**Background**

Contractors who fit out workshops and plant rooms carry power from a switchboard to distribution boards in hung runs of busway: enclosed lengths of rigid conductors joined end to end. They need a short straight section, air-insulated, with three phases, neutral and protective earth. It has no tap-off. It sells in the middle of the market, so cost counts in every piece, but after safety.

**Goals**

- Carry 400 A at 690 V, 50 Hz, to IEC 61439-6, with conductors at most 55 K above the room.
- Withstand 10 kA for one second, with a 17 kA peak.
- Withstand 8 kV impulse, with at least 8 mm of air from live conductors to earthed metal.
- Return a housing fault of 10 kA for one second to the earth conductor.
- Allow horizontal runs of 8 m, held at the feed end, to warm up without straining their joints.
- Open from above for inspection with hand tools, while the section hangs.
- Make it impossible to join a section that has been turned end for end or rolled upside down.
- Reach IP40 once joined.

**Constraints**

- 2,000 sections a year.
- At most 170 mm wide and 125 mm high, fasteners included, and 12 kg.
- Sections follow in line every 610 mm.
- The run's joint kit is fixed. It clamps flat conductor ends, 50 mm high and on edge, in 55 mm laps at a 20 mm pole pitch. One M12 bolt passes through all poles, in a 23.5 mm insulating tube that enters from the first phase and may end at the earth pole. Its insulating plates are cut to suit the gap between poles.
- The kit's covers take M5 bolts on 364 x 126 mm, above and below. Its side plates meet upright faces 440 mm apart along the run.
- Hangers are 41 mm strut, passing underneath.

**Design reasoning**

**What a short circuit does to the copper**

The kit settles the row: five flat bars on edge, 50 high, 20 apart. A 610 pitch and a 55 lap make each bar 665 long. What I can choose is the thickness, and the fault decides it more than the 400 A does.

At 17 kA peak two neighbouring bars push apart with 0.2 x 17² / 0.02 = 2,900 N per metre. One support per section would leave spans of 610. The bending moment is then 2.9 x 610² / 12 = 90 N m, and a 4 mm bar would see over 600 MPa, which no copper takes. So there are two supports. Equal spans would put them at ±152, but the pieces that carry the walls on to the joint reach in to x = 150. I set the supports at ±128, which gives spans of 256 and 354 along a run. The moment over a support is 2.9 x (256² - 256 x 354 + 354²) / 12 = 24 N m.

The bar is notched there, for a reason given below, so 44 x 4 remains: 24,200 / (44 x 4² / 6) = 206 MPa. Half-hard copper yields from about 200, and IEC 60865 lets a flat bar reach 1.5 times that, 300. A 3 mm bar would see 367 and fail. A 6 mm bar would add 2.9 kg and take the section past 12 kg. I choose 4 mm.

That gives 199 mm², so 2.0 A/mm², or 2.3 at the notches. Three warm bars of about 72 micro-ohms lose 3 x 400² x 72e-6 = 35 W. The housing has about 0.2 m² of surface, so it should run near 35 / (0.2 x 10) = 18 K over the room. I estimate 45 K for the copper.

**Keeping sections in line**

Straight bars would lap only if each section sat one bar thickness to the side of the last. I crank the right end of every bar 4 mm toward earth instead, at 15 degrees, outside the supports. Both lap faces then lie in one plane, and the housings stay in line.

The joint holes guard against wrong assembly. Four bars have 24 mm holes, which pass the kit's 23.5 tube. The earth bar has 20 mm holes, which pass only the bolt. If a section is turned end for end or rolled over, an earth bar lies at each side of the stack and the tube can't enter from either.

**Bars that must slide**

Copper at 45 K grows more than steel at 18 K: 8,000 x (17e-6 x 45 - 12e-6 x 18) = 4.4 mm over 8 m. A short circuit may add 15 K, or 2 mm. Clamping the bars in every support would mean up to 115,000 x 0.00055 x 199 = 13 kN a bar against a stiff housing. So they slide, and the feed end is the only anchor.

Each support is a comb split at the bars' centre line. A one-piece plate with five slots would save the tie screws, but the bars would have to be threaded through endways, and to pass a stop that stands up into them the slots would need 6 mm of spare height. In the lower comb a key 14 long stands in each groove, and the bar's lower edge has a notch 30 long over it. This gives ±8 of float with square end stops. The bar rides on bare copper there, because the sleeve is trimmed 2 mm back round the notch. A foam cushion in each upper groove is squeezed from 3 to 2 mm. It presses the bar down and keeps a loose section's bars at mid-float, with their holes in line.

The combs are SMC, compression moulded round brass M6 inserts. SMC is stiff, resists tracking and holds its shape near warm copper. One bar puts 2.9 x 305 = 880 N on a support, 440 N on each half. Spread over an end tooth, that is about 12 MPa at the root. The fillet raises it, and I estimate up to 35. BMC would serve as well in all else, but it holds only 30 to 50 in tension. The longer glass in SMC brings that to 60 or more, 1.7 times the estimate. I round the groove floors and let the grooves widen toward the split, so that the bars bear near the roots. The forces on the bars sum to zero within the comb, so the thin walls needn't resist them.

Ribs 4 mm high lengthen the surface path between poles. The end teeth stand 1.5 mm or more off the walls, and only 16 mm square pads touch. The two tie screws of each support pass between bars, 5.5 mm from the copper, so a glass-epoxy tube covers each one where it crosses the split. They are stainless, so that they close no magnetic ring round the first phase.

**A duct that closes round the combs**

A folded trough with a lid would have fewer pieces, but the combs would need side play to drop in, and the bolts would then pull the walls inward. I use two like channels that come in from the sides against the pads, and two like covers. The row of bars is only 84 wide, so the 170 limit leaves room to turn the channel flanges outward. The cover bolts then sit outside the live space, at y = ±63. Their nuts are pressed into the flanges, since the cover lips hide them from a spanner.

The walls stand 54 from the middle, so the 2 mm end angles inside them clear the first phase by 54 - 2 - 42 = 10 mm. The bar's play takes 0.3, and I allow 1.3 for bending and moulding, which leaves 8.4. Walls 1.5 closer would leave 6.9, under the 8 that the brief asks.

The channels and covers are 1.5 mm galvanised DX51D, cut by laser and bent on a brake, which suits 4,000 of each a year without dies. Two shallow troughs stiffen each cover. Grey powder goes on last, masked at the bolt seats for earth contact.

Four end angles reach 20 beyond the covers to meet the kit's side plates. Bent from the walls, these faces would need folds in two directions. As separate 2 mm angles, 8,000 a year, they narrowly justify a progressive die.

**The earth path**

Ten kiloamperes for one second needs 10,000 / 143 = 70 mm² of copper. I buy a tinned braid of 100 mm². Its palm still has 73 mm² beside the stud hole. It runs from the earth bar to an M8 stud welded inside the far wall that holds nothing else, so no outside nut can undo it. A rigid strap would fight the floating earth bar. The braid is 200 long between holes and spans 170, so its bow gives. The near wall is bonded through the covers.

**Putting it together**

Shrink PVC sleeves on the tinned bars and trim them; bolt the braid to the earth bar. Stand the lower combs in a jig, add the tubes and lay in the bars, with pins through the joint holes. Fit the upper combs with their cushions and tighten the tie screws. Press the cover nuts into the walls and bolt on the end angles. Bolt on the far wall and connect the braid, then add the near wall, the bottom cover and the top cover. Test earth continuity and insulation.

**Check against the brief**

- 400 A within 55 K: estimated 45 K, to be tested.
- 10 kA, 17 kA peak: to be tested. The copper passes its surface yield, within what IEC 60865 allows. The comb teeth see an estimated 35 MPa, of the 60 or more that SMC holds in tension. That needs the glass to fill the teeth, so the first mouldings are to be cut open.
- 8 mm of air: met on nominal sizes, but thinly. The first phase clears the end angles on its side by 10, and by 8.4 with play and tolerances taken off. The closest place in open air is the neutral beside the tip of the braid's bolt, 9.2 nominal and about 8.6 with the play of both bars taken up. The bolt's length may take 0.35 more, so both gaps are to be measured on the first sections.
- 8 kV impulse: to be tested.
- Earth fault path: to be tested. The braid has enough copper, 73 mm² against 70, but the fault also crosses thin steel and bolted contacts. How hot these get at the stud and the cover bolts must be worked out before release. If it is too hot, the stud needs a thicker seat or the near wall a braid of its own.
- 8 m runs: not met in the worst case. Heat takes 6.4 of the 8 mm of float, with a short circuit included. The 1.6 left must also take the play of 13 joints, up to 0.5 each, which comes to 6.5 if it all falls one way. The notches must therefore be lengthened by 5 at each end. The earth bar and the neutral stay cooler and grow less than the phases that share their joint bolts, and I have yet to calculate the pull on the laps. The price is drag, which I estimate at 250 N a bar on the feed terminals.
- Opening from above: met, with four M5 bolts and an 8 mm spanner, once the joint covers at both ends are off.
- Wrong joining: met for either turn, by the earth bar's holes. Both turns at once keep the poles in order, but the cranked ends then clash by 4 mm.
- IP40: to be tested in a joined run. A loose section is open at both ends.
- Size: met, 150 x 110.8 with bolt heads, of 170 x 125.
- Mass: met. I estimate 9.9 kg, and a tally of the pieces comes nearer 10.5, against a limit of 12.
- Joint kit: met, with holes 610 apart, cover slots on 364 x 126 and end faces 440 apart.
- Hangers: met, with 282 mm clear between the bottom bolt heads for the 41 mm strut.
- Volume: not shown. The processes were chosen for 2,000 sections a year, but the makers' capacity is still to be asked. Cost: not costed.

design.py (build123d, millimetres) builds the pieces and their assembly, and ends with product, the parts list, where each made piece names the folder of its shop programs. Its other words: bodies: what moves as one, the first standing still; joins: how the copies of a body hold; joints: a tree, each at 0 in the pose drawn; after: joints that move first; holds_by: the pair that keeps a setting, or hand, or load; stops: copies that meet at the end of a range; order: each copy with the way it comes from, and how far; show: about six seconds of the product at work; stands: false if it is held, hung or bolted down; mounted: what a wall, door or bench holds; comes_out: pulls right out; part_of: the larger machine; yearly: how many are made in a year; spec: the ratings, loads, sizes and flows of such a product; tools: tool points with their payload.

FILE: design.py
"""Straight section of a five-bar air-insulated busway, 400 A, 690 V."""
from math import atan2, cos, degrees, hypot, radians, sin, tan

from build123d import *


# Housing
SHEET = 1.5
BEND_R = 1.5
CORNER_R = 1  # on the corners that a hand meets
LENGTH = 400
WIDTH = 150
HEIGHT = 100
INSIDE = 108  # between the side walls: keeps the end angles 10 from L1
M5_CLEAR, M6_CLEAR = 5.5, 6.6  # ISO 273 medium

# Covers
LIP = 14
TROUGH_Y = 29
TROUGH_FLOOR = 22
TROUGH_DEPTH = 3
TROUGH_ANGLE = 15
COVER_BOLT_X = 147
COVER_BOLT_Y = 63
COVER_HOLE = 6.5  # wide, for the scatter of the bends between the fixed nuts
SLOT_X = 182  # for the M5 bolts of the joint covers
SLOT_LENGTH = 11

# Side channels and end angles
CHANNEL_HEIGHT = HEIGHT - 2 * SHEET
CHANNEL_FLANGE = 18
FLANGE_SLOT = 7  # under the cover's slot and in line with it, but clear of the bend
SIDE_BOLT_Z = 38  # under and over the middle
SUPPORT_X = 128
ANGLE_BOLT_X = 168
ANGLE_X = 220  # the face that meets the joint's side plate
ANGLE_SHEET = 2
ANGLE_BEND_R = 2
ANGLE_FLANGE = 19
ANGLE_HEIGHT = 95
ANGLE_LEG = 70

# Bars: L1, L2, L3, N and PE from the front
POLES = 5
PITCH = 20
BAR_LENGTH = 665
BAR_WIDTH = 50
BAR_THICK = 4
BAR_EDGE_R = 1
JOINT_HOLE = 24  # single-bolt lap joint: takes the 23.5 insulating tube of an M12 bolt
EARTH_HOLE = 20  # passes the bolt but not its tube, so that a reversed section can't be joined
HOLE_CHAMFER = 0.3  # on both faces: a burr would hold the lap open
JOINT_SPAN = 610
SLEEVE_LENGTH = 540
SLEEVE_WALL = 0.25
SLEEVE_GRIP = 0.02  # a side, by which the shrunk sleeve is tight on its bar

# A crank sets each bar's right end one thickness toward PE, so that lapped sections lie in line
CRANK_X = 192
CRANK_ANGLE = 15
CRANK_R = 8

# Two square notches in each bar's lower edge slide on the keys of the lower combs
BAR_FLOAT = 8  # each way at both supports, for the heat growth of a run
KEY_LENGTH = 14
NOTCH_DEPTH = 6
NOTCH_R = 2
NOTCH_CHAMFER = 0.5
KEY_CHAMFER = NOTCH_R  # clears the notch's corner, so that only the square faces meet
SLEEVE_TRIM = 2  # the sleeve is cut back round each notch: the key bears on bare copper

# Split comb supports
COMB_BACK = 45  # from the bars' centre line
COMB_THICK = 30
COMB_GAP = 1.5  # air between an end tooth and the wall, so that no current creeps over the tooth's tip
COMB_PAD = 16  # square seat on the wall
COMB_R = 1.5
DRAFT = 1
BORE_DRAFT = 0.5
GROOVE_PLAY = 0.3  # over the sleeved bar's thickness, and beyond each of its edges
GROOVE_LEAD = 0.5
KEY_R = 0.75  # between a key's top and the teeth
RIB_WIDTH = 4
RIB_HEIGHT = 4
CORE_LENGTH = 20
CORE_WIDTH = 8
CORE_DEPTH = 30
TIE_Y = 1.5 * PITCH
TIE_LENGTH = 80
TIE_POCKET_DEPTH = 10
HEAD_POCKET = 11
NUT_POCKET = 8.4  # across flats, for an ISO 4032 M5 nut
TUBE_D = 8
TUBE_WALL = 1
TUBE_LENGTH = 50
TUBE_SEAT = 8.2
TUBE_END_PLAY = 0.6
INSERT_D = 8  # the supplier to confirm; the knurl is drawn plain
INSERT_LENGTH = 14
INSERT_THREAD = 12.5
INSERT_MOUTH_D, INSERT_MOUTH = 6.3, 1.5  # counterbore for the plain neck of the support bolt
INSERT_WAIST_D = 7.2
INSERT_WAIST = 3

# Cushions in the top combs keep the bars on the keys, and at mid-float until the run is bolted up
CUSHION_LENGTH = 20
CUSHION_WIDTH = 4
CUSHION_THICK = 3
CUSHION_SQUEEZE = 1
CUSHION_POCKET = CUSHION_LENGTH + 1

# Earth link: a braid of 100 mm2 that hangs in a bow from the earth bar to a stud of its own
LINK_BAR_X, LINK_BAR_Z = 84, 10  # the hole in the earth bar
STUD_X, STUD_Z = -84, 35  # on the far wall, over the bars, where a spanner reaches it
LINK_WIDTH = 32
LINK_THICK = 5.5
LINK_BOW = 45  # of each palm, against the line through the two holes
LINK_NECK = 8  # from the palm to the full braid
PALM_THICK = 3.5
PALM_LENGTH = 30
PALM_END = 11  # from a hole to the round end
PALM_STUD_HOLE = 9.5  # clears the stud's flange, so that the palm lies on the wall
BARE_FROM, BARE_TO = 50, 100  # between the earth bar's two sleeves

# Standard parts
M8, M8_PITCH, M8_FLATS = 8, 1.25, 13
M6, M6_PITCH, M6_FLATS = 6, 1, 10
M5, M5_PITCH, M5_FLATS = 5, 0.8, 8
M6_FLANGE = (14.2, 1.1, 0.9)  # DIN 6921 and DIN 6923: across, at the rim, rise to the flats
M5_FLANGE = (11.8, 1, 0.8)
FLANGE_BOLT_HEAD, FLANGE_BOLT_LENGTH = 6.6, 12  # DIN 6921 M6
INDENT_D, INDENT_DEPTH = 8, 0.5  # in the top of its head
FLANGE_NUT_HEIGHT = 6  # the angle nuts are drawn without their teeth
COVER_BOLT_HEAD, COVER_BOLT_LENGTH = 5.4, 12  # DIN 6921 M5
COVER_NUT_HEIGHT, COVER_NUT_HOLE = 4, 6.5  # hexagon press-in nut M5; the supplier to confirm the hole
COLLAR_D, COLLAR_LENGTH = 6.6, 0.9  # its knurled collar, drawn plain at half the teeth's height
HEX_BOLT_HEAD, ANGLE_BOLT_LENGTH, LINK_BOLT_LENGTH = 4, 12, 16  # ISO 4017 M6; heads and tips keep 8 from live bars
CAP_D, CAP_HEIGHT, CAP_SOCKET = 8.5, 5, 4  # ISO 4762 M5
TIE_NUT_HEIGHT = 4.7  # ISO 4032 M5
WASHER_BORE, WASHER_D, WASHER_THICK = 5.3, 10, 1  # ISO 7089 M5
LOCK5_BORE, LOCK5_D, LOCK5_THICK = 5.1, 9.2, 1.2  # DIN 127 B
LOCK_SPLIT = 0.4
CONICAL6, CONICAL8 = (6.4, 14, 1.5), (8.4, 18, 2)  # DIN 6796 M6 and M8: bore, across, thick
CONICAL_DISH = 0.2  # as tightened; 0.5 and 0.6 when free
STUD_LENGTH, STUD_FLANGE_D, STUD_FLANGE = 16, 9, 1  # ISO 13918 PT M8
STUD_NECK = 2  # no thread so far from the sheet
STUD_NUT_HEIGHT = 6.8  # ISO 4032 M8

# Places that follow from the sizes
MIDDLE = COVER_BOLT_HEAD + HEIGHT / 2  # the section stands on its bottom bolts' heads
WALL_IN = INSIDE / 2
WALL_OUT = WALL_IN + SHEET
ANGLE_IN = WALL_IN - ANGLE_SHEET
BAR_YS = [(k - (POLES - 1) / 2) * PITCH for k in range(POLES)]
EARTH_Y = BAR_YS[-1]
EARTH_FACE = EARTH_Y + BAR_THICK / 2
LONG_SLEEVE = SLEEVE_LENGTH / 2 + BARE_FROM
SHORT_SLEEVE = SLEEVE_LENGTH / 2 - BARE_TO
NOTCH_LENGTH = KEY_LENGTH + 2 * BAR_FLOAT
CRANK_RUN = BAR_THICK / tan(radians(CRANK_ANGLE))
TROUGH_FLANK = TROUGH_DEPTH / tan(radians(TROUGH_ANGLE))
LINK_GAP = WALL_IN - EARTH_FACE
LINK_SPAN = hypot(LINK_BAR_X - STUD_X, STUD_Z - LINK_BAR_Z)
LINK_TILT = degrees(atan2(STUD_Z - LINK_BAR_Z, LINK_BAR_X - STUD_X))
LINK_STRAIGHT = PALM_LENGTH - PALM_END + LINK_NECK  # from a hole to the bow
LINK_R = (LINK_SPAN / 2 - LINK_STRAIGHT * cos(radians(LINK_BOW))) / sin(radians(LINK_BOW))
LINK_LENGTH = 2 * (LINK_STRAIGHT + LINK_R * radians(LINK_BOW))  # along the braid, from hole to hole
TIE_SEAT = COMB_BACK - TIE_POCKET_DEPTH
TUBE_DEPTH = (TUBE_LENGTH + TUBE_END_PLAY) / 2
COMB_LENGTH = INSIDE - 2 * COMB_GAP
GROOVE = BAR_THICK + 2 * SLEEVE_WALL + GROOVE_PLAY  # at the floor; it widens, so a bar bears near the teeth's roots
GROOVE_DEPTH = BAR_WIDTH / 2 + SLEEVE_WALL + GROOVE_PLAY
GROOVE_R = BAR_EDGE_R + SLEEVE_WALL
KEY_TOP = BAR_WIDTH / 2 - NOTCH_DEPTH  # under the bars' centre line
CUSHION_SEAT = BAR_WIDTH / 2 + SLEEVE_WALL + CUSHION_THICK - CUSHION_SQUEEZE  # over it

# Opening for inspection
COVER_LIFT = 100
BOLT_LIFT = COVER_LIFT + 20  # out of the nuts and clear of the raised cover

UP = (Align.CENTER, Align.CENTER, Align.MIN)
DOWN = (Align.CENTER, Align.CENTER, Align.MAX)


def folded(plane, corners, thickness=SHEET, radius=BEND_R):
    """Section of a bent strip, from the corners of its middle line."""
    with BuildSketch(plane) as section:
        with BuildLine():
            FilletPolyline(*corners, radius=radius + thickness / 2)
        trace(line_width=thickness)
    return section.sketch


def cover_line():
    """Middle line of the cover's section: lip, two troughs, lip."""
    edge, top = (WIDTH - SHEET) / 2, -SHEET / 2
    floor, mouth = TROUGH_FLOOR / 2, TROUGH_FLOOR / 2 + TROUGH_FLANK
    trough = [(-mouth, top), (-floor, top - TROUGH_DEPTH), (floor, top - TROUGH_DEPTH), (mouth, top)]
    troughs = [(middle + y, z) for middle in (-TROUGH_Y, TROUGH_Y) for y, z in trough]
    return [(-edge, -LIP), (-edge, top), *troughs, (edge, top), (edge, -LIP)]


def channel_line():
    """Middle line of the side channel's section."""
    flange = (CHANNEL_HEIGHT - SHEET) / 2
    return [(CHANNEL_FLANGE, -flange), (SHEET / 2, -flange), (SHEET / 2, flange), (CHANNEL_FLANGE, flange)]


def angle_line():
    """Middle line of the end angle's section."""
    half = ANGLE_SHEET / 2
    return [(-ANGLE_LEG, half), (-half, half), (-half, ANGLE_FLANGE)]


def bar_line():
    """Middle line of a bar, from above."""
    return [(-BAR_LENGTH / 2, 0), (CRANK_X, 0), (CRANK_X + CRANK_RUN, BAR_THICK), (BAR_LENGTH / 2, BAR_THICK)]


def make_cover():
    """Top or bottom cover. Outer face on z = 0, lips toward -z."""
    with BuildPart() as cover:
        extrude(folded(Plane.YZ, cover_line()), amount=LENGTH / 2, both=True)
        fillet(cover.edges().filter_by(Axis.Y).group_by(Axis.Z)[0], CORNER_R)
        with BuildSketch():
            with GridLocations(2 * COVER_BOLT_X, 2 * COVER_BOLT_Y, 2, 2):
                Circle(COVER_HOLE / 2)
            with GridLocations(2 * SLOT_X, 2 * COVER_BOLT_Y, 2, 2):
                SlotOverall(SLOT_LENGTH, M5_CLEAR, rotation=90)
        extrude(amount=-SHEET, mode=Mode.SUBTRACT)
    return cover.part


def make_side_channel():
    """Side wall. Inner face on y = 0, flanges toward +y."""
    with BuildPart() as channel:
        extrude(folded(Plane.YZ, channel_line()), amount=LENGTH / 2, both=True)
        fillet(channel.edges().filter_by(Axis.Z).group_by(Axis.Y)[-1], CORNER_R)
        with BuildSketch():
            with Locations((0, COVER_BOLT_Y - WALL_IN)):
                with GridLocations(2 * COVER_BOLT_X, 0, 2, 1):
                    Circle(COVER_NUT_HOLE / 2)  # the cover nuts' reamed seats
                with GridLocations(2 * SLOT_X, 0, 2, 1):
                    SlotOverall(FLANGE_SLOT, M5_CLEAR, rotation=90)
        extrude(amount=CHANNEL_HEIGHT / 2, both=True, mode=Mode.SUBTRACT)
        with BuildSketch(Plane.XZ):
            for x in (SUPPORT_X, ANGLE_BOLT_X):
                with GridLocations(2 * x, 2 * SIDE_BOLT_Z, 2, 2):
                    Circle(M6_CLEAR / 2)
        extrude(amount=-SHEET, mode=Mode.SUBTRACT)
    return channel.part


def make_end_angle():
    """Carries the wall on to the joint. Flange face on x = 0, inner face of the leg on y = 0."""
    with BuildPart() as angle:
        extrude(folded(Plane.XY, angle_line(), ANGLE_SHEET, ANGLE_BEND_R), amount=ANGLE_HEIGHT / 2, both=True)
        fillet(angle.edges().filter_by(Axis.X).group_by(Axis.Y)[-1], CORNER_R)
        with BuildSketch(Plane.XZ):
            with Locations((ANGLE_BOLT_X - ANGLE_X, 0)):
                with GridLocations(0, 2 * SIDE_BOLT_Z, 1, 2):
                    Circle(M6_CLEAR / 2)
        extrude(amount=-ANGLE_SHEET, mode=Mode.SUBTRACT)
    return angle.part


def bar_body(grown=0):
    """A cranked bar without its holes and notches, or the outside of a layer that lies round it."""
    plan = folded(Plane.XY, bar_line(), BAR_THICK + 2 * grown, CRANK_R - grown)
    with BuildPart() as body:
        extrude(plan, amount=BAR_WIDTH / 2 + grown, both=True)
        fillet(body.edges().filter_by(Axis.Y, reverse=True).filter_by(Axis.Z, reverse=True), BAR_EDGE_R + grown)
    return body.part


def notches(margin=0):
    """Outlines of a bar's two notches, or of the windows round them in its sleeve."""
    with BuildSketch(Plane.XZ) as outlines:
        with Locations((-SUPPORT_X, -BAR_WIDTH / 2), (SUPPORT_X, -BAR_WIDTH / 2)):
            RectangleRounded(NOTCH_LENGTH + 2 * margin, 2 * (NOTCH_DEPTH + margin), NOTCH_R + margin)
    return outlines.sketch


def make_bar(hole=JOINT_HOLE):
    """Phase or neutral conductor, on edge along x. Both lap faces lie on y = BAR_THICK / 2."""
    with BuildPart() as bar:
        add(bar_body())
        extrude(notches(), amount=BAR_THICK, both=True, mode=Mode.SUBTRACT)
        rims = bar.edges(Select.NEW).filter_by(Axis.Y, reverse=True).group_by(Axis.Y)
        chamfer(rims[0] + rims[-1], NOTCH_CHAMFER)
        with Locations(Plane.XZ):
            with GridLocations(JOINT_SPAN, 0, 2, 1):
                Hole(hole / 2)
        chamfer(bar.edges(Select.LAST).filter_by(GeomType.CIRCLE), HOLE_CHAMFER)
    return bar.part


def make_earth_bar():
    """The same bar, with smaller joint holes and a hole for the earth link."""
    with BuildPart() as bar:
        add(make_bar(EARTH_HOLE))
        with Locations(Plane.XZ):
            with Locations((LINK_BAR_X, LINK_BAR_Z)):
                Hole(M6_CLEAR / 2)
        chamfer(bar.edges(Select.LAST).filter_by(GeomType.CIRCLE), HOLE_CHAMFER)
    return bar.part


def make_sleeve(start=-SLEEVE_LENGTH / 2, length=SLEEVE_LENGTH):
    """Heat-shrink sleeve, as shrunk on its bar: it follows the crank, and is trimmed round the notches."""
    with BuildPart() as sleeve:
        with Locations((start + length / 2, 0, 0)):
            Box(length, 2 * PITCH, HEIGHT)
        add(bar_body(SLEEVE_WALL), mode=Mode.INTERSECT)
        add(bar_body(-SLEEVE_GRIP), mode=Mode.SUBTRACT)
        extrude(notches(SLEEVE_TRIM), amount=BAR_THICK, both=True, mode=Mode.SUBTRACT)
    return sleeve.part


def make_long_earth_sleeve():
    return make_sleeve(length=LONG_SLEEVE)


def make_short_earth_sleeve():
    return make_sleeve(SLEEVE_LENGTH / 2 - SHORT_SLEEVE, SHORT_SLEEVE)


def comb_hollows(top):
    """What is cored out of a comb from its back."""
    back = Plane.XY.offset(-COMB_BACK)
    with BuildPart() as hollows:
        # the two middle teeth are hollow
        with BuildSketch(back):
            with GridLocations(0, PITCH, 1, 2):
                RectangleRounded(CORE_LENGTH, CORE_WIDTH, COMB_R)
        extrude(amount=CORE_DEPTH, taper=DRAFT)
        # pockets for the tie screws: their heads lie in the top comb, their nuts in the lower one
        with BuildSketch(back):
            with GridLocations(0, 2 * TIE_Y, 1, 2):
                if top:
                    Circle(HEAD_POCKET / 2)
                else:
                    RegularPolygon(NUT_POCKET / 2, 6, major_radius=False)
        extrude(amount=TIE_POCKET_DEPTH, taper=BORE_DRAFT)
        # the screws' holes, from the pockets to the tube seats
        with Locations((0, TIE_Y, -TUBE_DEPTH), (0, -TIE_Y, -TUBE_DEPTH)):
            length = TIE_SEAT - TUBE_DEPTH
            Cone(M5_CLEAR / 2 + length * tan(radians(BORE_DRAFT)), M5_CLEAR / 2, length, align=DOWN)
    return hollows.part


def comb_slot(depth, radius):
    """A slot between two teeth, with a lead-in and a rounded floor."""
    floor, mouth = (GROOVE / 2 + (GROOVE_DEPTH - z) * tan(radians(BORE_DRAFT)) for z in (depth, GROOVE_LEAD))
    flank = [(floor, -depth), (mouth, -GROOVE_LEAD), (mouth + GROOVE_LEAD, 0)]
    with BuildPart() as slot:
        with BuildSketch(Plane.YZ):
            Polygon(*flank, *[(-y, z) for y, z in reversed(flank)], align=None)
        extrude(amount=COMB_THICK, both=True)
        fillet(slot.edges().filter_by(Axis.X).group_by(Axis.Z)[0], radius)
    return slot.part


def comb_groove(top):
    """The room of one bar in a comb. Its floor has a cushion's pocket in the top comb, and a key in the lower one."""
    standing = (Align.CENTER, Align.MIN)
    with BuildPart() as groove:
        if top:
            add(comb_slot(CUSHION_SEAT, GROOVE_R))
            with BuildSketch(Plane.XZ):
                with Locations((0, -CUSHION_SEAT)):
                    Trapezoid(CUSHION_POCKET, CUSHION_THICK, 90 + DRAFT, align=standing)
            extrude(amount=GROOVE, both=True, mode=Mode.INTERSECT)
            add(comb_slot(GROOVE_DEPTH, GROOVE_R))
        else:
            add(comb_slot(GROOVE_DEPTH, GROOVE_R))
            with BuildSketch(Plane.XZ) as key:
                with Locations((0, -GROOVE_DEPTH)):
                    Trapezoid(KEY_LENGTH, GROOVE_DEPTH - KEY_TOP + KEY_R, 90 - BORE_DRAFT, align=standing)
                chamfer(key.vertices().group_by(Axis.Y)[-1], KEY_CHAMFER + KEY_R)
            extrude(amount=GROOVE, both=True, mode=Mode.SUBTRACT)
            add(comb_slot(KEY_TOP, KEY_R))
    return groove.part


def make_comb(top=False):
    """Lower half of a support, teeth up. The two halves meet on z = 0, the bars' centre line."""
    back = Plane.XY.offset(-COMB_BACK)
    with BuildPart() as comb:
        # body, with a creepage rib down both faces of every tooth
        with BuildSketch(back) as plan:
            Rectangle(COMB_THICK, COMB_LENGTH)
            with GridLocations(0, PITCH, 1, POLES - 1):
                Rectangle(COMB_THICK + 2 * RIB_HEIGHT, RIB_WIDTH)
            with GridLocations(0, COMB_LENGTH - RIB_WIDTH, 1, 2):
                Rectangle(COMB_THICK + 2 * RIB_HEIGHT, RIB_WIDTH)
            fillet(plan.vertices(), COMB_R)
        extrude(amount=COMB_BACK)
        draft(comb.faces().sort_by(Axis.Z)[1:-1], back, DRAFT)
        # a pad at each end is all that touches the wall
        with BuildSketch(Plane.XZ) as pad:
            with Locations((0, COMB_PAD / 2 - COMB_BACK)):
                Trapezoid(COMB_PAD, COMB_PAD, 90 - DRAFT)
            fillet(pad.vertices().group_by(Axis.Y)[-1], COMB_R)
        extrude(amount=WALL_IN, both=True)
        # a groove for each bar
        with GridLocations(0, PITCH, 1, POLES):
            add(comb_groove(top), mode=Mode.SUBTRACT)
        ends = comb.edges(Select.NEW).filter_by(lambda edge: abs(edge.center().X) > COMB_THICK / 2 - COMB_R)
        fillet(ends, COMB_R)  # where a bar runs in and out, so that no edge scrapes its sleeve
        add(comb_hollows(top), mode=Mode.SUBTRACT)
        # seats for the tie screws' tubes
        with Locations((0, TIE_Y, -TUBE_DEPTH), (0, -TIE_Y, -TUBE_DEPTH)):
            flare = TUBE_DEPTH * tan(radians(BORE_DRAFT))
            Cone(TUBE_SEAT / 2, TUBE_SEAT / 2 + flare, TUBE_DEPTH, align=UP, mode=Mode.SUBTRACT)
        # room of the moulded-in inserts
        with Locations(*insert_places()):
            add(insert_blank(), mode=Mode.SUBTRACT)
    return comb.part


def make_top_comb():
    """Upper half of a support: its cushions keep the bars down on the keys."""
    return make_comb(top=True)


def make_cushion():
    """Foam strip at its free thickness, with its adhesive back on z = 0."""
    with BuildPart() as cushion:
        Box(CUSHION_LENGTH, CUSHION_WIDTH, CUSHION_THICK, align=UP)
    return cushion.part


def insert_places():
    """The inserts' mouths in a comb's two pads."""
    return [Location((0, side * WALL_IN, -SIDE_BOLT_Z), (-90 * side, 0, 0)) for side in (-1, 1)]


def insert_blank():
    """Outside of an insert: two knurled bands with a waist between them."""
    with BuildPart() as blank:
        Cylinder(INSERT_WAIST_D / 2, INSERT_LENGTH, align=DOWN)
        band = (INSERT_LENGTH - INSERT_WAIST) / 2
        with Locations((0, 0, 0), (0, 0, band - INSERT_LENGTH)):
            Cylinder(INSERT_D / 2, band, align=DOWN)
    return blank.part


def make_insert():
    """Closed brass insert, mouth on z = 0."""
    with BuildPart() as insert:
        add(insert_blank())
        CounterBoreHole(M6 / 2, INSERT_MOUTH_D / 2, INSERT_MOUTH, INSERT_THREAD)
    return insert.part


def make_tie_tube():
    """Insulates a tie screw where it passes between two bars."""
    with BuildPart() as tube:
        Cylinder(TUBE_D / 2, TUBE_LENGTH)
        Hole(TUBE_D / 2 - TUBE_WALL)
    return tube.part


def link_end(hole, side):
    """A palm of the braid and its neck, which points along +x. The palm lies on the wall (1) or on the bar (-1)."""
    heel, y = PALM_LENGTH - PALM_END, side * (LINK_GAP - PALM_THICK) / 2
    with BuildPart() as end:
        with BuildSketch(Plane.XZ.offset(-y)):
            with Locations((heel, 0)):
                SlotOverall(2 * PALM_LENGTH, LINK_WIDTH)
            split(bisect_by=Plane.YZ.offset(heel), keep=Keep.BOTTOM)
            Circle(hole / 2, mode=Mode.SUBTRACT)
        extrude(amount=PALM_THICK / 2, both=True)
        with BuildSketch(Plane.YZ.offset(heel)):
            with Locations((y, 0)):
                Rectangle(PALM_THICK, LINK_WIDTH)
        with BuildSketch(Plane.YZ.offset(LINK_STRAIGHT)):
            Rectangle(LINK_THICK, LINK_WIDTH)
        loft()
    return end.part


def make_earth_link():
    """Flat braid with press-welded palms. The stud's hole is the origin, and the bar's hole lies on +x."""
    at_stud = Location((0, 0, 0), (0, LINK_BOW, 0))
    at_bar = Location((LINK_SPAN, 0, 0), (0, 180 - LINK_BOW, 0))
    with BuildPart() as link:
        with BuildSketch(Plane(at_stud * Plane.YZ.offset(LINK_STRAIGHT).location)):
            Rectangle(LINK_THICK, LINK_WIDTH)  # the weave is drawn solid
        revolve(axis=Axis((LINK_STRAIGHT, 0, LINK_R), (0, -1, 0)).located(at_stud), revolution_arc=2 * LINK_BOW)
        with Locations(at_stud):
            add(link_end(PALM_STUD_HOLE, 1))
        with Locations(at_bar):
            add(link_end(M6_CLEAR, -1))
    return link.part


def hexagon(flats, height, flange=None):
    """A bolt head or nut blank, standing on z = 0."""
    with BuildPart() as head:
        with BuildSketch():
            RegularPolygon(flats / 2, 6, major_radius=False)
        extrude(amount=height)
        crown = 0.95 * flats / 2
        Cone(crown + height * tan(radians(60)), crown, height, align=UP, mode=Mode.INTERSECT)
        if flange:
            across, rim, rise = flange
            Cylinder(across / 2, rim, align=UP)
            with Locations((0, 0, rim)):
                Cone(across / 2, crown, rise, align=UP)
    return head.part


def shank(d, length):
    """A threaded shank, from z = 0 down."""
    with BuildPart() as rod:
        Cylinder(d / 2, length, align=DOWN)
        chamfer(rod.edges().sort_by(Axis.Z)[0], d / 10)
    return rod.part


def make_flange_bolt():
    with BuildPart() as bolt:
        add(hexagon(M6_FLATS, FLANGE_BOLT_HEAD, M6_FLANGE))
        with Locations((0, 0, FLANGE_BOLT_HEAD)):
            Cone(INDENT_D / 2 - INDENT_DEPTH, INDENT_D / 2, INDENT_DEPTH, align=DOWN, mode=Mode.SUBTRACT)
        add(shank(M6, FLANGE_BOLT_LENGTH))
    return bolt.part


def make_cover_bolt():
    with BuildPart() as bolt:
        add(hexagon(M5_FLATS, COVER_BOLT_HEAD, M5_FLANGE))
        add(shank(M5, COVER_BOLT_LENGTH))
    return bolt.part


def make_flange_nut():
    with BuildPart() as nut:
        add(hexagon(M6_FLATS, FLANGE_NUT_HEIGHT, M6_FLANGE))
        Hole(M6 / 2)
    return nut.part


def make_cover_nut():
    """Press-in nut: hexagon on z = 0, knurled collar down in the sheet."""
    with BuildPart() as nut:
        add(hexagon(M5_FLATS, COVER_NUT_HEIGHT))
        Cylinder(COLLAR_D / 2, COLLAR_LENGTH, align=DOWN)
        Hole(M5 / 2)
    return nut.part


def make_angle_bolt(length=ANGLE_BOLT_LENGTH):
    with BuildPart() as bolt:
        add(hexagon(M6_FLATS, HEX_BOLT_HEAD))  # inside the housing
        add(shank(M6, length))
    return bolt.part


def make_link_bolt():
    return make_angle_bolt(LINK_BOLT_LENGTH)


def make_earth_stud():
    """Weld stud: its flange is welded to the sheet on z = 0."""
    with BuildPart() as stud:
        Cylinder(STUD_FLANGE_D / 2, STUD_FLANGE, align=UP)
        chamfer(stud.edges().group_by(Axis.Z)[-1], STUD_FLANGE / 4)
        Cylinder(M8 / 2 - 0.33 * M8_PITCH, STUD_NECK, align=UP)
        with Locations((0, 0, STUD_NECK)):
            Cylinder(M8 / 2, STUD_LENGTH - STUD_NECK, align=UP)
        chamfer(stud.edges().group_by(Axis.Z)[-1], 0.6 * M8_PITCH)
    return stud.part


def make_stud_nut():
    with BuildPart() as nut:
        add(hexagon(M8_FLATS, STUD_NUT_HEIGHT))
        Hole(M8 / 2)
    return nut.part


def make_tie_screw():
    with BuildPart() as screw:
        Cylinder(CAP_D / 2, CAP_HEIGHT, align=UP)
        with BuildSketch(Plane.XY.offset(CAP_HEIGHT)):
            RegularPolygon(CAP_SOCKET / 2, 6, major_radius=False)
        extrude(amount=-CAP_HEIGHT / 2, mode=Mode.SUBTRACT)
        add(shank(M5, TIE_LENGTH))
    return screw.part


def make_tie_nut():
    with BuildPart() as nut:
        add(hexagon(M5_FLATS, TIE_NUT_HEIGHT))
        Hole(M5 / 2)
    return nut.part


def make_tie_washer():
    with BuildPart() as washer:
        Cylinder(WASHER_D / 2, WASHER_THICK, align=UP)
        Hole(WASHER_BORE / 2)
    return washer.part


def make_tie_lock_washer():
    """Split spring washer, pressed flat."""
    with BuildPart() as washer:
        Cylinder(LOCK5_D / 2, LOCK5_THICK, align=UP)
        Hole(LOCK5_BORE / 2)
        Box(LOCK5_D, LOCK_SPLIT, LOCK5_THICK, align=(Align.MIN, Align.CENTER, Align.MIN), mode=Mode.SUBTRACT)
    return washer.part


def conical_washer(bore, across, thick):
    """Conical spring washer: its rim bears on the copper, on z = 0."""
    with BuildPart() as washer:
        with BuildSketch(Plane.XZ):
            Polygon((across / 2, 0), (across / 2, thick), (bore / 2, thick + CONICAL_DISH), (bore / 2, CONICAL_DISH),
                    align=None)
        revolve(axis=Axis.Z)
    return washer.part


def make_link_lock_washer():
    return conical_washer(*CONICAL6)


def make_stud_washer():
    return conical_washer(*CONICAL8)


def upright(x, y, z, way=1):
    """A place, z from the bars' centre line, with the piece's z axis up (1) or down (-1)."""
    return Location((x, y, MIDDLE + z), (0 if way > 0 else 180, 0, 0))


def sideways(x, y, z, way):
    """The same, with the piece's z axis toward +y (1) or -y (-1)."""
    return Location((x, y, MIDDLE + z), (-90 * way, 0, 0))

if __name__ == "__main__":
    cover, side_channel, end_angle = make_cover(), make_side_channel(), make_end_angle()
    bar, sleeve, comb, insert, tie_tube = make_bar(), make_sleeve(), make_comb(), make_insert(), make_tie_tube()
    flange_bolt, flange_nut, angle_bolt = make_flange_bolt(), make_flange_nut(), make_angle_bolt()
    cover_bolt, cover_nut = make_cover_bolt(), make_cover_nut()
    link_bolt, link_lock_washer = make_link_bolt(), make_link_lock_washer()
    top_comb, tie_screw, tie_nut = make_top_comb(), make_tie_screw(), make_tie_nut()
    tie_washer, tie_lock_washer = make_tie_washer(), make_tie_lock_washer()
    cushion = make_cushion()

    # Signs: end is left or right, side is near or far, level is lower or upper.
    both = (-1, 1)
    corners = [(end, side) for side in both for end in both]
    wall_spots = [(end, side, level) for end, side in corners for level in both]
    cover_spots = [(end, side, level) for level in (1, -1) for end, side in corners]
    combs = [upright(end * SUPPORT_X, 0, 0, -level) for level in both for end in both]
    ties = [(end * SUPPORT_X, side * TIE_Y) for end, side in corners]
    link_seat = sideways(LINK_BAR_X, EARTH_FACE + PALM_THICK, LINK_BAR_Z, 1)
    stud_seat = sideways(STUD_X, WALL_IN - PALM_THICK, STUD_Z, -1)

    assembly = Compound(children=[
        upright(0, 0, HEIGHT / 2) * cover,  # Cover-1
        upright(0, 0, -HEIGHT / 2, -1) * cover,  # Cover-2
        *[upright(0, side * WALL_IN, 0, side) * side_channel for side in both],  # Side channel
        *[upright(end * ANGLE_X, side * ANGLE_IN, 0, side) * Rot(0, 0 if end > 0 else 180, 0) * end_angle
          for end, side in corners],  # End angle
        *[upright(0, y, 0) * bar for y in BAR_YS[:-1]],  # Bar
        *[upright(0, y, 0) * sleeve for y in BAR_YS[:-1]],  # Sleeve
        upright(0, EARTH_Y, 0) * make_earth_bar(),  # Earth bar-1
        upright(0, EARTH_Y, 0) * make_long_earth_sleeve(),  # Long earth sleeve-1
        upright(0, EARTH_Y, 0) * make_short_earth_sleeve(),  # Short earth sleeve-1
        upright(STUD_X, WALL_IN - LINK_GAP / 2, STUD_Z) * Rot(0, LINK_TILT, 0) * make_earth_link(),  # Earth link-1
        link_seat * link_lock_washer,  # Link lock washer-1
        link_seat * Pos(0, 0, CONICAL6[-1] + CONICAL_DISH) * link_bolt,  # Link bolt-1
        sideways(LINK_BAR_X, EARTH_FACE - BAR_THICK, LINK_BAR_Z, -1) * flange_nut,  # Link nut-1
        sideways(STUD_X, WALL_IN, STUD_Z, -1) * make_earth_stud(),  # Earth stud-1
        stud_seat * make_stud_washer(),  # Stud washer-1
        stud_seat * Pos(0, 0, CONICAL8[-1] + CONICAL_DISH) * make_stud_nut(),  # Stud nut-1
        *[place * comb for place in combs[:2]],  # Comb
        *[place * top_comb for place in combs[2:]],  # Top comb
        *[upright(end * SUPPORT_X, y, CUSHION_SEAT, -1) * cushion for end in both for y in BAR_YS],  # Cushion
        *[place * mouth * insert for place in combs for mouth in insert_places()],  # Insert
        *[upright(x, y, -TUBE_END_PLAY / 2) * tie_tube for x, y in ties],  # Tie tube
        *[upright(x, y, TIE_SEAT) * tie_washer for x, y in ties],  # Tie washer
        *[upright(x, y, TIE_SEAT + WASHER_THICK) * tie_lock_washer for x, y in ties],  # Tie lock washer
        *[upright(x, y, TIE_SEAT + WASHER_THICK + LOCK5_THICK) * tie_screw for x, y in ties],  # Tie screw
        *[upright(x, y, -TIE_SEAT, -1) * tie_nut for x, y in ties],  # Tie nut
        *[sideways(end * SUPPORT_X, side * WALL_OUT, level * SIDE_BOLT_Z, side) * flange_bolt
          for end, side, level in wall_spots],  # Support bolt
        *[sideways(end * ANGLE_BOLT_X, side * ANGLE_IN, level * SIDE_BOLT_Z, -side) * angle_bolt
          for end, side, level in wall_spots],  # Angle bolt
        *[sideways(end * ANGLE_BOLT_X, side * WALL_OUT, level * SIDE_BOLT_Z, side) * flange_nut
          for end, side, level in wall_spots],  # Angle nut
        *[upright(end * COVER_BOLT_X, side * COVER_BOLT_Y, level * HEIGHT / 2, level) * cover_bolt
          for end, side, level in cover_spots],  # Cover bolt
        *[upright(end * COVER_BOLT_X, side * COVER_BOLT_Y, level * (HEIGHT / 2 - 2 * SHEET), -level) * cover_nut
          for end, side, level in cover_spots],  # Cover nut
    ])


def named(piece, *numbers):
    return [f"{piece}-{n}" for n in numbers]


def put(copies, way, travel):
    return {"put": copies, "from": way, "travel": travel}


def shrink(sleeve):
    """A sleeve is threaded over its bar while it is wide, and takes its shape there in the oven."""
    return {"put": [sleeve], "in_place": "threaded"}


ABOVE, BELOW, NEAR, FAR = [0, 0, 1], [0, 0, -1], [0, -1, 0], [0, 1, 0]
HOUSING_STEEL = "galvanised steel DX51D"  # the zinc keeps the bare earth seats from rusting
GREY = "#b0b4bc paint"  # a powder coat, masked at the bolt seats
COPPER, TIN = "copper ETP", "tin"  # half-hard, EN 13601 R250
SLEEVING = "heat-shrink PVC busbar sleeve for 50 x 4, flame-retardant, 105 C"
SLEEVE = {"material": "PVC", "finish": "#1668cf plastic", "flexible": True}  # lay-flat film tube
CUSHION_FOAM = "foam"  # firm closed-cell silicone foam, V-0, 0.1 MPa as squeezed, adhesive on one face
MOULDING = {"material": "SMC", "finish": "#5a2420 plastic"}
FLANGE_BOLT = {
    "bought": "hex flange bolt M6 x 12, class 8.8, zinc plated, DIN 6921",
    "material": "steel, class 8.8", "finish": "zinc steel", "grams": 7.5,
    "threads": [{"male": True, "d": M6, "pitch": M6_PITCH, "from": [0, 0, -2 * M6_PITCH], "to": [0, 0, -FLANGE_BOLT_LENGTH]}]}
COVER_BOLT = {
    "bought": "hex flange bolt M5 x 12, class 8.8, zinc plated, DIN 6921",
    "material": "steel, class 8.8", "finish": "zinc steel", "grams": 4.4,
    "threads": [{"male": True, "d": M5, "pitch": M5_PITCH, "from": [0, 0, -2 * M5_PITCH], "to": [0, 0, -COVER_BOLT_LENGTH]}]}
COVER_NUT = {
    "bought": "hexagon press-in nut M5 with knurled collar, for a 6.5 hole in sheet from 1 mm, zinc plated",
    "material": "steel, class 8", "finish": "zinc steel", "grams": 1.3,
    "threads": [{"male": False, "d": M5, "pitch": M5_PITCH, "from": [0, 0, -COLLAR_LENGTH], "to": [0, 0, COVER_NUT_HEIGHT]}]}
FLANGE_NUT = {
    "bought": "serrated flange nut M6, class 8, zinc plated, DIN 6923",
    "material": "steel, class 8", "finish": "zinc steel", "grams": 3.8,
    "threads": [{"male": False, "d": M6, "pitch": M6_PITCH, "from": [0, 0, 0], "to": [0, 0, FLANGE_NUT_HEIGHT]}]}
LOCK_WASHER = {"material": "zinc steel", "finish": "zinc steel"}
TOP_BOLTS = {f"bolt {n}": [end * COVER_BOLT_X, side * COVER_BOLT_Y, MIDDLE + HEIGHT / 2]
             for n, (end, side) in enumerate([(-1, -1), (1, -1), (-1, 1), (1, 1)], 1)}
BOLT_OUT = 360 * BOLT_LIFT / M5_PITCH
BARS = [*named("Bar", 1, 2, 3, 4), "Earth bar-1"]
COMBS = [*named("Comb", 1, 2), *named("Top comb", 1, 2)]
CUSHIONS = {comb: named("Cushion", *range(k * POLES + 1, (k + 1) * POLES + 1)) for k, comb in enumerate(COMBS[2:])}
LIVE = {"L1": 1, "L2": 2, "L3": 3, "N": 4}  # each pole's bar and sleeve
FLOATS = [f"{pole} float" for pole in LIVE]

# Supply: 690 V, 400 A, 50 Hz, from the neighbouring section through the lapped bar ends; there are no cables.
# The next section lies in line, 610 along; its laps leave 12 between the poles for the joint's insulating plates.
# The joint's tube goes in from L1 and stops on PE. With a section reversed or upside down, a PE bar blocks each side.
# Bar-1 to Bar-3 are L1 to L3, Bar-4 is N: 2 A/mm2 each. Earth bar-1 is PE.
# Earth link-1 bonds it to Earth stud-1, which is welded inside the far channel and holds nothing else.
# The section has no fuse of its own: the breaker that feeds the run protects it.
# The bars' weight passes through combs, inserts and support bolts into the side channels.
# A run has one anchor: the feed unit's terminals, bolted to the bare laps. From there the bars slide through every
# support, 0.34 further in each section at 400 A; after 15 sections comes an expansion unit.
# The keys are end stops only, on bare copper. Their faces are square, so no thrust parts the combs.
# Torques, N m: link bolt and stud nut 8, angle bolts 6, cover bolts 3, support bolts 2.5, tie screws 1.
# Cover bolts and support bolts go in with a removable thread lock.
product = {
    "name": "Air-insulated busway section",
    "yearly": 2000,
    "part_of": "busway run",
    "stands": False,  # it hangs in service
    "mounted": ["Cover-2"],  # the run's hangers hold it at two places, not all over
    "pieces": {
        "Cover": {"folder": "cover", "material": HOUSING_STEEL, "finish": GREY},
        "Side channel": {"folder": "side_channel", "material": HOUSING_STEEL, "finish": GREY},
        "End angle": {"folder": "end_angle", "material": HOUSING_STEEL, "finish": GREY},
        "Bar": {"folder": "bar", "material": COPPER, "finish": TIN},
        "Earth bar": {"folder": "earth_bar", "material": COPPER, "finish": TIN},
        "Comb": {"folder": "comb", **MOULDING},
        "Top comb": {"folder": "top_comb", **MOULDING},
        "Cushion": {"folder": "cushion", "material": CUSHION_FOAM, "finish": "dark grey rubber"},
        "Tie tube": {"folder": "tie_tube", "material": "G10 laminate", "finish": "#b9c48a plastic"},
        "Sleeve": {"bought": f"{SLEEVING}, {SLEEVE_LENGTH:g} long", "grams": 20, **SLEEVE},
        "Long earth sleeve": {"bought": f"{SLEEVING}, {LONG_SLEEVE:g} long", "grams": 12, **SLEEVE},
        "Short earth sleeve": {"bought": f"{SLEEVING}, {SHORT_SLEEVE:g} long", "grams": 6, **SLEEVE},
        "Insert": {"bought": "knurled brass mould-in insert M6 x 14, closed end, counterbored mouth",
                   "material": "brass", "finish": "brass", "grams": 2.7,
                   "threads": [{"male": False, "d": M6, "pitch": M6_PITCH,
                                "from": [0, 0, -INSERT_MOUTH], "to": [0, 0, -INSERT_THREAD]}]},
        # non-magnetic, so that it closes no steel ring round L1 with the wall and the covers
        "Tie screw": {"bought": f"ISO4762 M5x{TIE_LENGTH}", "material": "stainless steel 304", "finish": "stainless steel"},
        "Tie nut": {"bought": "ISO4032 M5"},
        "Tie washer": {"bought": "ISO7089 M5"},
        "Tie lock washer": {"bought": "spring lock washer M5, DIN 127 B, 5.1 x 9.2 x 1.2", "grams": 0.4, **LOCK_WASHER},
        "Earth link": {"bought": f"tinned copper earth braid 100 mm2, press-welded palms {LINK_WIDTH} x {PALM_THICK}, "
                                 f"holes {M6_CLEAR} and {PALM_STUD_HOLE}, {LINK_LENGTH:.0f} apart when straight",
                       "material": COPPER, "finish": TIN, "grams": 210},
        "Earth stud": {"bought": f"weld stud M8 x {STUD_LENGTH}, ISO 13918 PT, steel 4.8, copper plated",
                       "material": "mild steel S235", "finish": "copper plated steel", "grams": 5.27,
                       "threads": [{"male": True, "d": M8, "pitch": M8_PITCH,
                                    "from": [0, 0, STUD_NECK], "to": [0, 0, STUD_LENGTH]}]},
        "Stud washer": {"bought": "conical spring washer M8, DIN 6796, 8.4 x 18 x 2", "grams": 3.1, **LOCK_WASHER},
        "Stud nut": {"bought": "ISO4032 M8"},
        "Link bolt": {"bought": f"ISO4017 M6x{LINK_BOLT_LENGTH}"},
        "Link lock washer": {"bought": "conical spring washer M6, DIN 6796, 6.4 x 14 x 1.5", "grams": 1.4, **LOCK_WASHER},
        "Link nut": {**FLANGE_NUT, "bought": "flange nut M6, smooth, class 8, zinc plated, DIN 6923"},
        "Support bolt": FLANGE_BOLT,
        "Angle bolt": {"bought": f"ISO4017 M6x{ANGLE_BOLT_LENGTH}"},
        "Angle nut": FLANGE_NUT,
        "Cover bolt": COVER_BOLT,
        "Cover nut": COVER_NUT,
    },
    "bodies": {
        "housing": named("Side channel", 1, 2),
        "top cover": ["Cover-1"],
        **{pole: [f"Bar-{n}", f"Sleeve-{n}"] for pole, n in LIVE.items()},
        **{bolt: [f"Cover bolt-{n}"] for n, bolt in enumerate(TOP_BOLTS, 1)},
    },
    "joins": [
        *[[nut, "Side channel-1", "press"] for nut in named("Cover nut", 1, 2, 5, 6)],
        *[[nut, "Side channel-2", "press"] for nut in named("Cover nut", 3, 4, 7, 8)],
        # stud-welded before coating, on a spot that is ground free of zinc; thread and palm seat are masked
        ["Earth stud-1", "Side channel-2", "weld"],
        *[[cushion, comb, "glue"] for comb, cushions in CUSHIONS.items() for cushion in cushions],
        # the sleeves go on loose and are shrunk tight by heat, not pressed
        *[[f"Sleeve-{n}", f"Bar-{n}", "press"] for n in range(1, POLES)],
        ["Long earth sleeve-1", "Earth bar-1", "press"],
        ["Short earth sleeve-1", "Earth bar-1", "press"],
        *[[comb, insert, "overmould"] for n, comb in enumerate(COMBS, 1) for insert in named("Insert", 2 * n - 1, 2 * n)],
    ],
    "joints": [
        # a bolt is free after 13 turns and is lifted the rest of the way
        *[{"name": bolt, "type": "screw", "on": "housing", "moves": bolt, "at": at, "axis": ABOVE,
           "pitch": M5_PITCH, "range": [0, BOLT_OUT], "comes_out": True} for bolt, at in TOP_BOLTS.items()],
        # the cover is lifted off; its lips guide it only until they clear the flanges
        {"name": "cover", "type": "slide", "on": "housing", "moves": "top cover", "at": [0, 0, MIDDLE + HEIGHT / 2],
         "axis": ABOVE, "range": [0, COVER_LIFT], "comes_out": True, "holds_by": "hand",
         "after": dict.fromkeys(TOP_BOLTS, BOLT_OUT)},
        # heat slides each live bar on its keys, against the drag of its cushions
        *[{"name": joint, "type": "slide", "on": "housing", "moves": pole, "at": [0, BAR_YS[n - 1], MIDDLE],
           "axis": [1, 0, 0], "range": [-BAR_FLOAT, BAR_FLOAT], "holds_by": [f"Cushion-{n}", f"Sleeve-{n}"]}
          for joint, (pole, n) in zip(FLOATS, LIVE.items())],
    ],
    "stops": [
        {"joint": "cover", "at": 0, "between": ["Cover-1", "Side channel-1"]},
        *[{"joint": joint, "at": end * BAR_FLOAT, "between": [bar, "Comb-1"]}
          for joint, bar in zip(FLOATS, BARS) for end in (-1, 1)],
    ],
    "order": [
        # each comb is moulded round its inserts, not put over them
        *[{"group": f"comb {n}", "steps": [{"put": named("Insert", 2 * n - 1, 2 * n)}, put([comb], ABOVE, 60)]}
          for n, comb in enumerate(COMBS[:2], 1)],
        *[{"group": f"comb {n}", "steps": [{"put": named("Insert", 2 * n - 1, 2 * n)}, put([comb], ABOVE, 60),
                                           put(CUSHIONS[comb], BELOW, 40)]} for n, comb in enumerate(COMBS[2:], 3)],
        *[{"group": f"bar {n}", "steps": [
            {"put": [f"Bar-{n}"]},
            shrink(f"Sleeve-{n}")]} for n in range(1, POLES)],
        {"group": "earth bar", "steps": [
            {"put": ["Earth bar-1"]},
            shrink("Long earth sleeve-1"),
            shrink("Short earth sleeve-1"),
            put(["Earth link-1"], FAR, 20),
            put(["Link lock washer-1"], FAR, 20),
            put(["Link bolt-1"], FAR, 30),
            put(["Link nut-1"], NEAR, 20)]},
        {"group": "near wall", "steps": [
            {"put": ["Side channel-1"]},
            {"put": named("Cover nut", 1, 2), "path": [[0, 0, -10], [0, -30, 0]]},
            {"put": named("Cover nut", 5, 6), "path": [[0, 0, 10], [0, -30, 0]]},
            put(named("End angle", 1, 2), FAR, 30),
            put(named("Angle bolt", 1, 2, 3, 4), FAR, 20),
            put(named("Angle nut", 1, 2, 3, 4), NEAR, 30)]},
        {"group": "far wall", "steps": [
            {"put": ["Side channel-2"]},
            put(["Earth stud-1"], NEAR, 20),
            {"put": named("Cover nut", 3, 4), "path": [[0, 0, -10], [0, 30, 0]]},
            {"put": named("Cover nut", 7, 8), "path": [[0, 0, 10], [0, 30, 0]]},
            put(named("End angle", 3, 4), NEAR, 30),
            put(named("Angle bolt", 5, 6, 7, 8), NEAR, 20),
            put(named("Angle nut", 5, 6, 7, 8), FAR, 30)]},
        {"put": ["@comb 1", "@comb 2"]},
        put(named("Tie tube", 1, 2, 3, 4), ABOVE, 40),
        *[put([f"@bar {n}"], ABOVE, 60) for n in range(1, POLES)],
        put(["@earth bar"], ABOVE, 80),
        put(["@comb 3", "@comb 4"], ABOVE, 40),
        put(named("Tie nut", 1, 2, 3, 4), BELOW, 20),
        put(named("Tie washer", 1, 2, 3, 4), ABOVE, 20),
        put(named("Tie lock washer", 1, 2, 3, 4), ABOVE, 20),
        put(named("Tie screw", 1, 2, 3, 4), ABOVE, 100),
        put(["@far wall"], FAR, 40),
        put(named("Support bolt", 5, 6, 7, 8), FAR, 40),
        put(["Stud washer-1"], NEAR, 120),
        put(["Stud nut-1"], NEAR, 120),
        put(["@near wall"], NEAR, 40),
        put(named("Support bolt", 1, 2, 3, 4), NEAR, 40),
        put(["Cover-2"], BELOW, 30),
        put(named("Cover bolt", 5, 6, 7, 8), BELOW, 20),
        put(["Cover-1"], ABOVE, 30),
        put(named("Cover bolt", 1, 2, 3, 4), ABOVE, 20),
    ],
    "show": [
        {"move": dict.fromkeys(TOP_BOLTS, BOLT_OUT), "seconds": 1.2},
        {"move": {"cover": COVER_LIFT}, "seconds": 1.5},
        {"move": dict.fromkeys(FLOATS, BAR_FLOAT), "seconds": 0.7},
        {"move": dict.fromkeys(FLOATS, 0), "seconds": 0.7},
        {"move": {"cover": 0}, "seconds": 1.2},
        {"move": dict.fromkeys(TOP_BOLTS, 0), "seconds": 1},
    ],
    "spec": {
        "size": [BAR_LENGTH, WIDTH, 2 * MIDDLE],
        "grams": 9900,
        "volts": 690, "amps": 400, "hz": 50, "ka": 10, "bil_kv": 8, "watts_lost": 35, "cooling": "AN",
        "ip": 40,  # in a run, whose joint covers close both ends; alone the section is IP00
        "mates": [
            *[[bar, "single-bolt busway lap 50 x 4", [end * JOINT_SPAN / 2, y + BAR_THICK / 2, MIDDLE], way]
              for bar, y in zip(BARS, BAR_YS) for end, way in ((-1, FAR), (1, NEAR))],
            *[[cover, "busway joint cover seat, two slots M5", [end * SLOT_X, 0, MIDDLE + level * HEIGHT / 2], way]
              for cover, level, way in (("Cover-1", 1, ABOVE), ("Cover-2", -1, BELOW)) for end in (-1, 1)],
        ],
        "swap": {"pull": ABOVE, "grip": "Side channel-1", "release": "the joint bolts and joint covers of the run",
                 "live": False, "tools": True},
        # 17 kA peak drives L1 and L2 apart along their whole length; the force is put at the supports
        "loads": [{"on": bar, "newtons": 880, "way": way, "at": [end * SUPPORT_X, y, MIDDLE]}
                  for bar, y, way in zip(BARS, BAR_YS, (NEAR, FAR)) for end in (-1, 1)],
    },
}
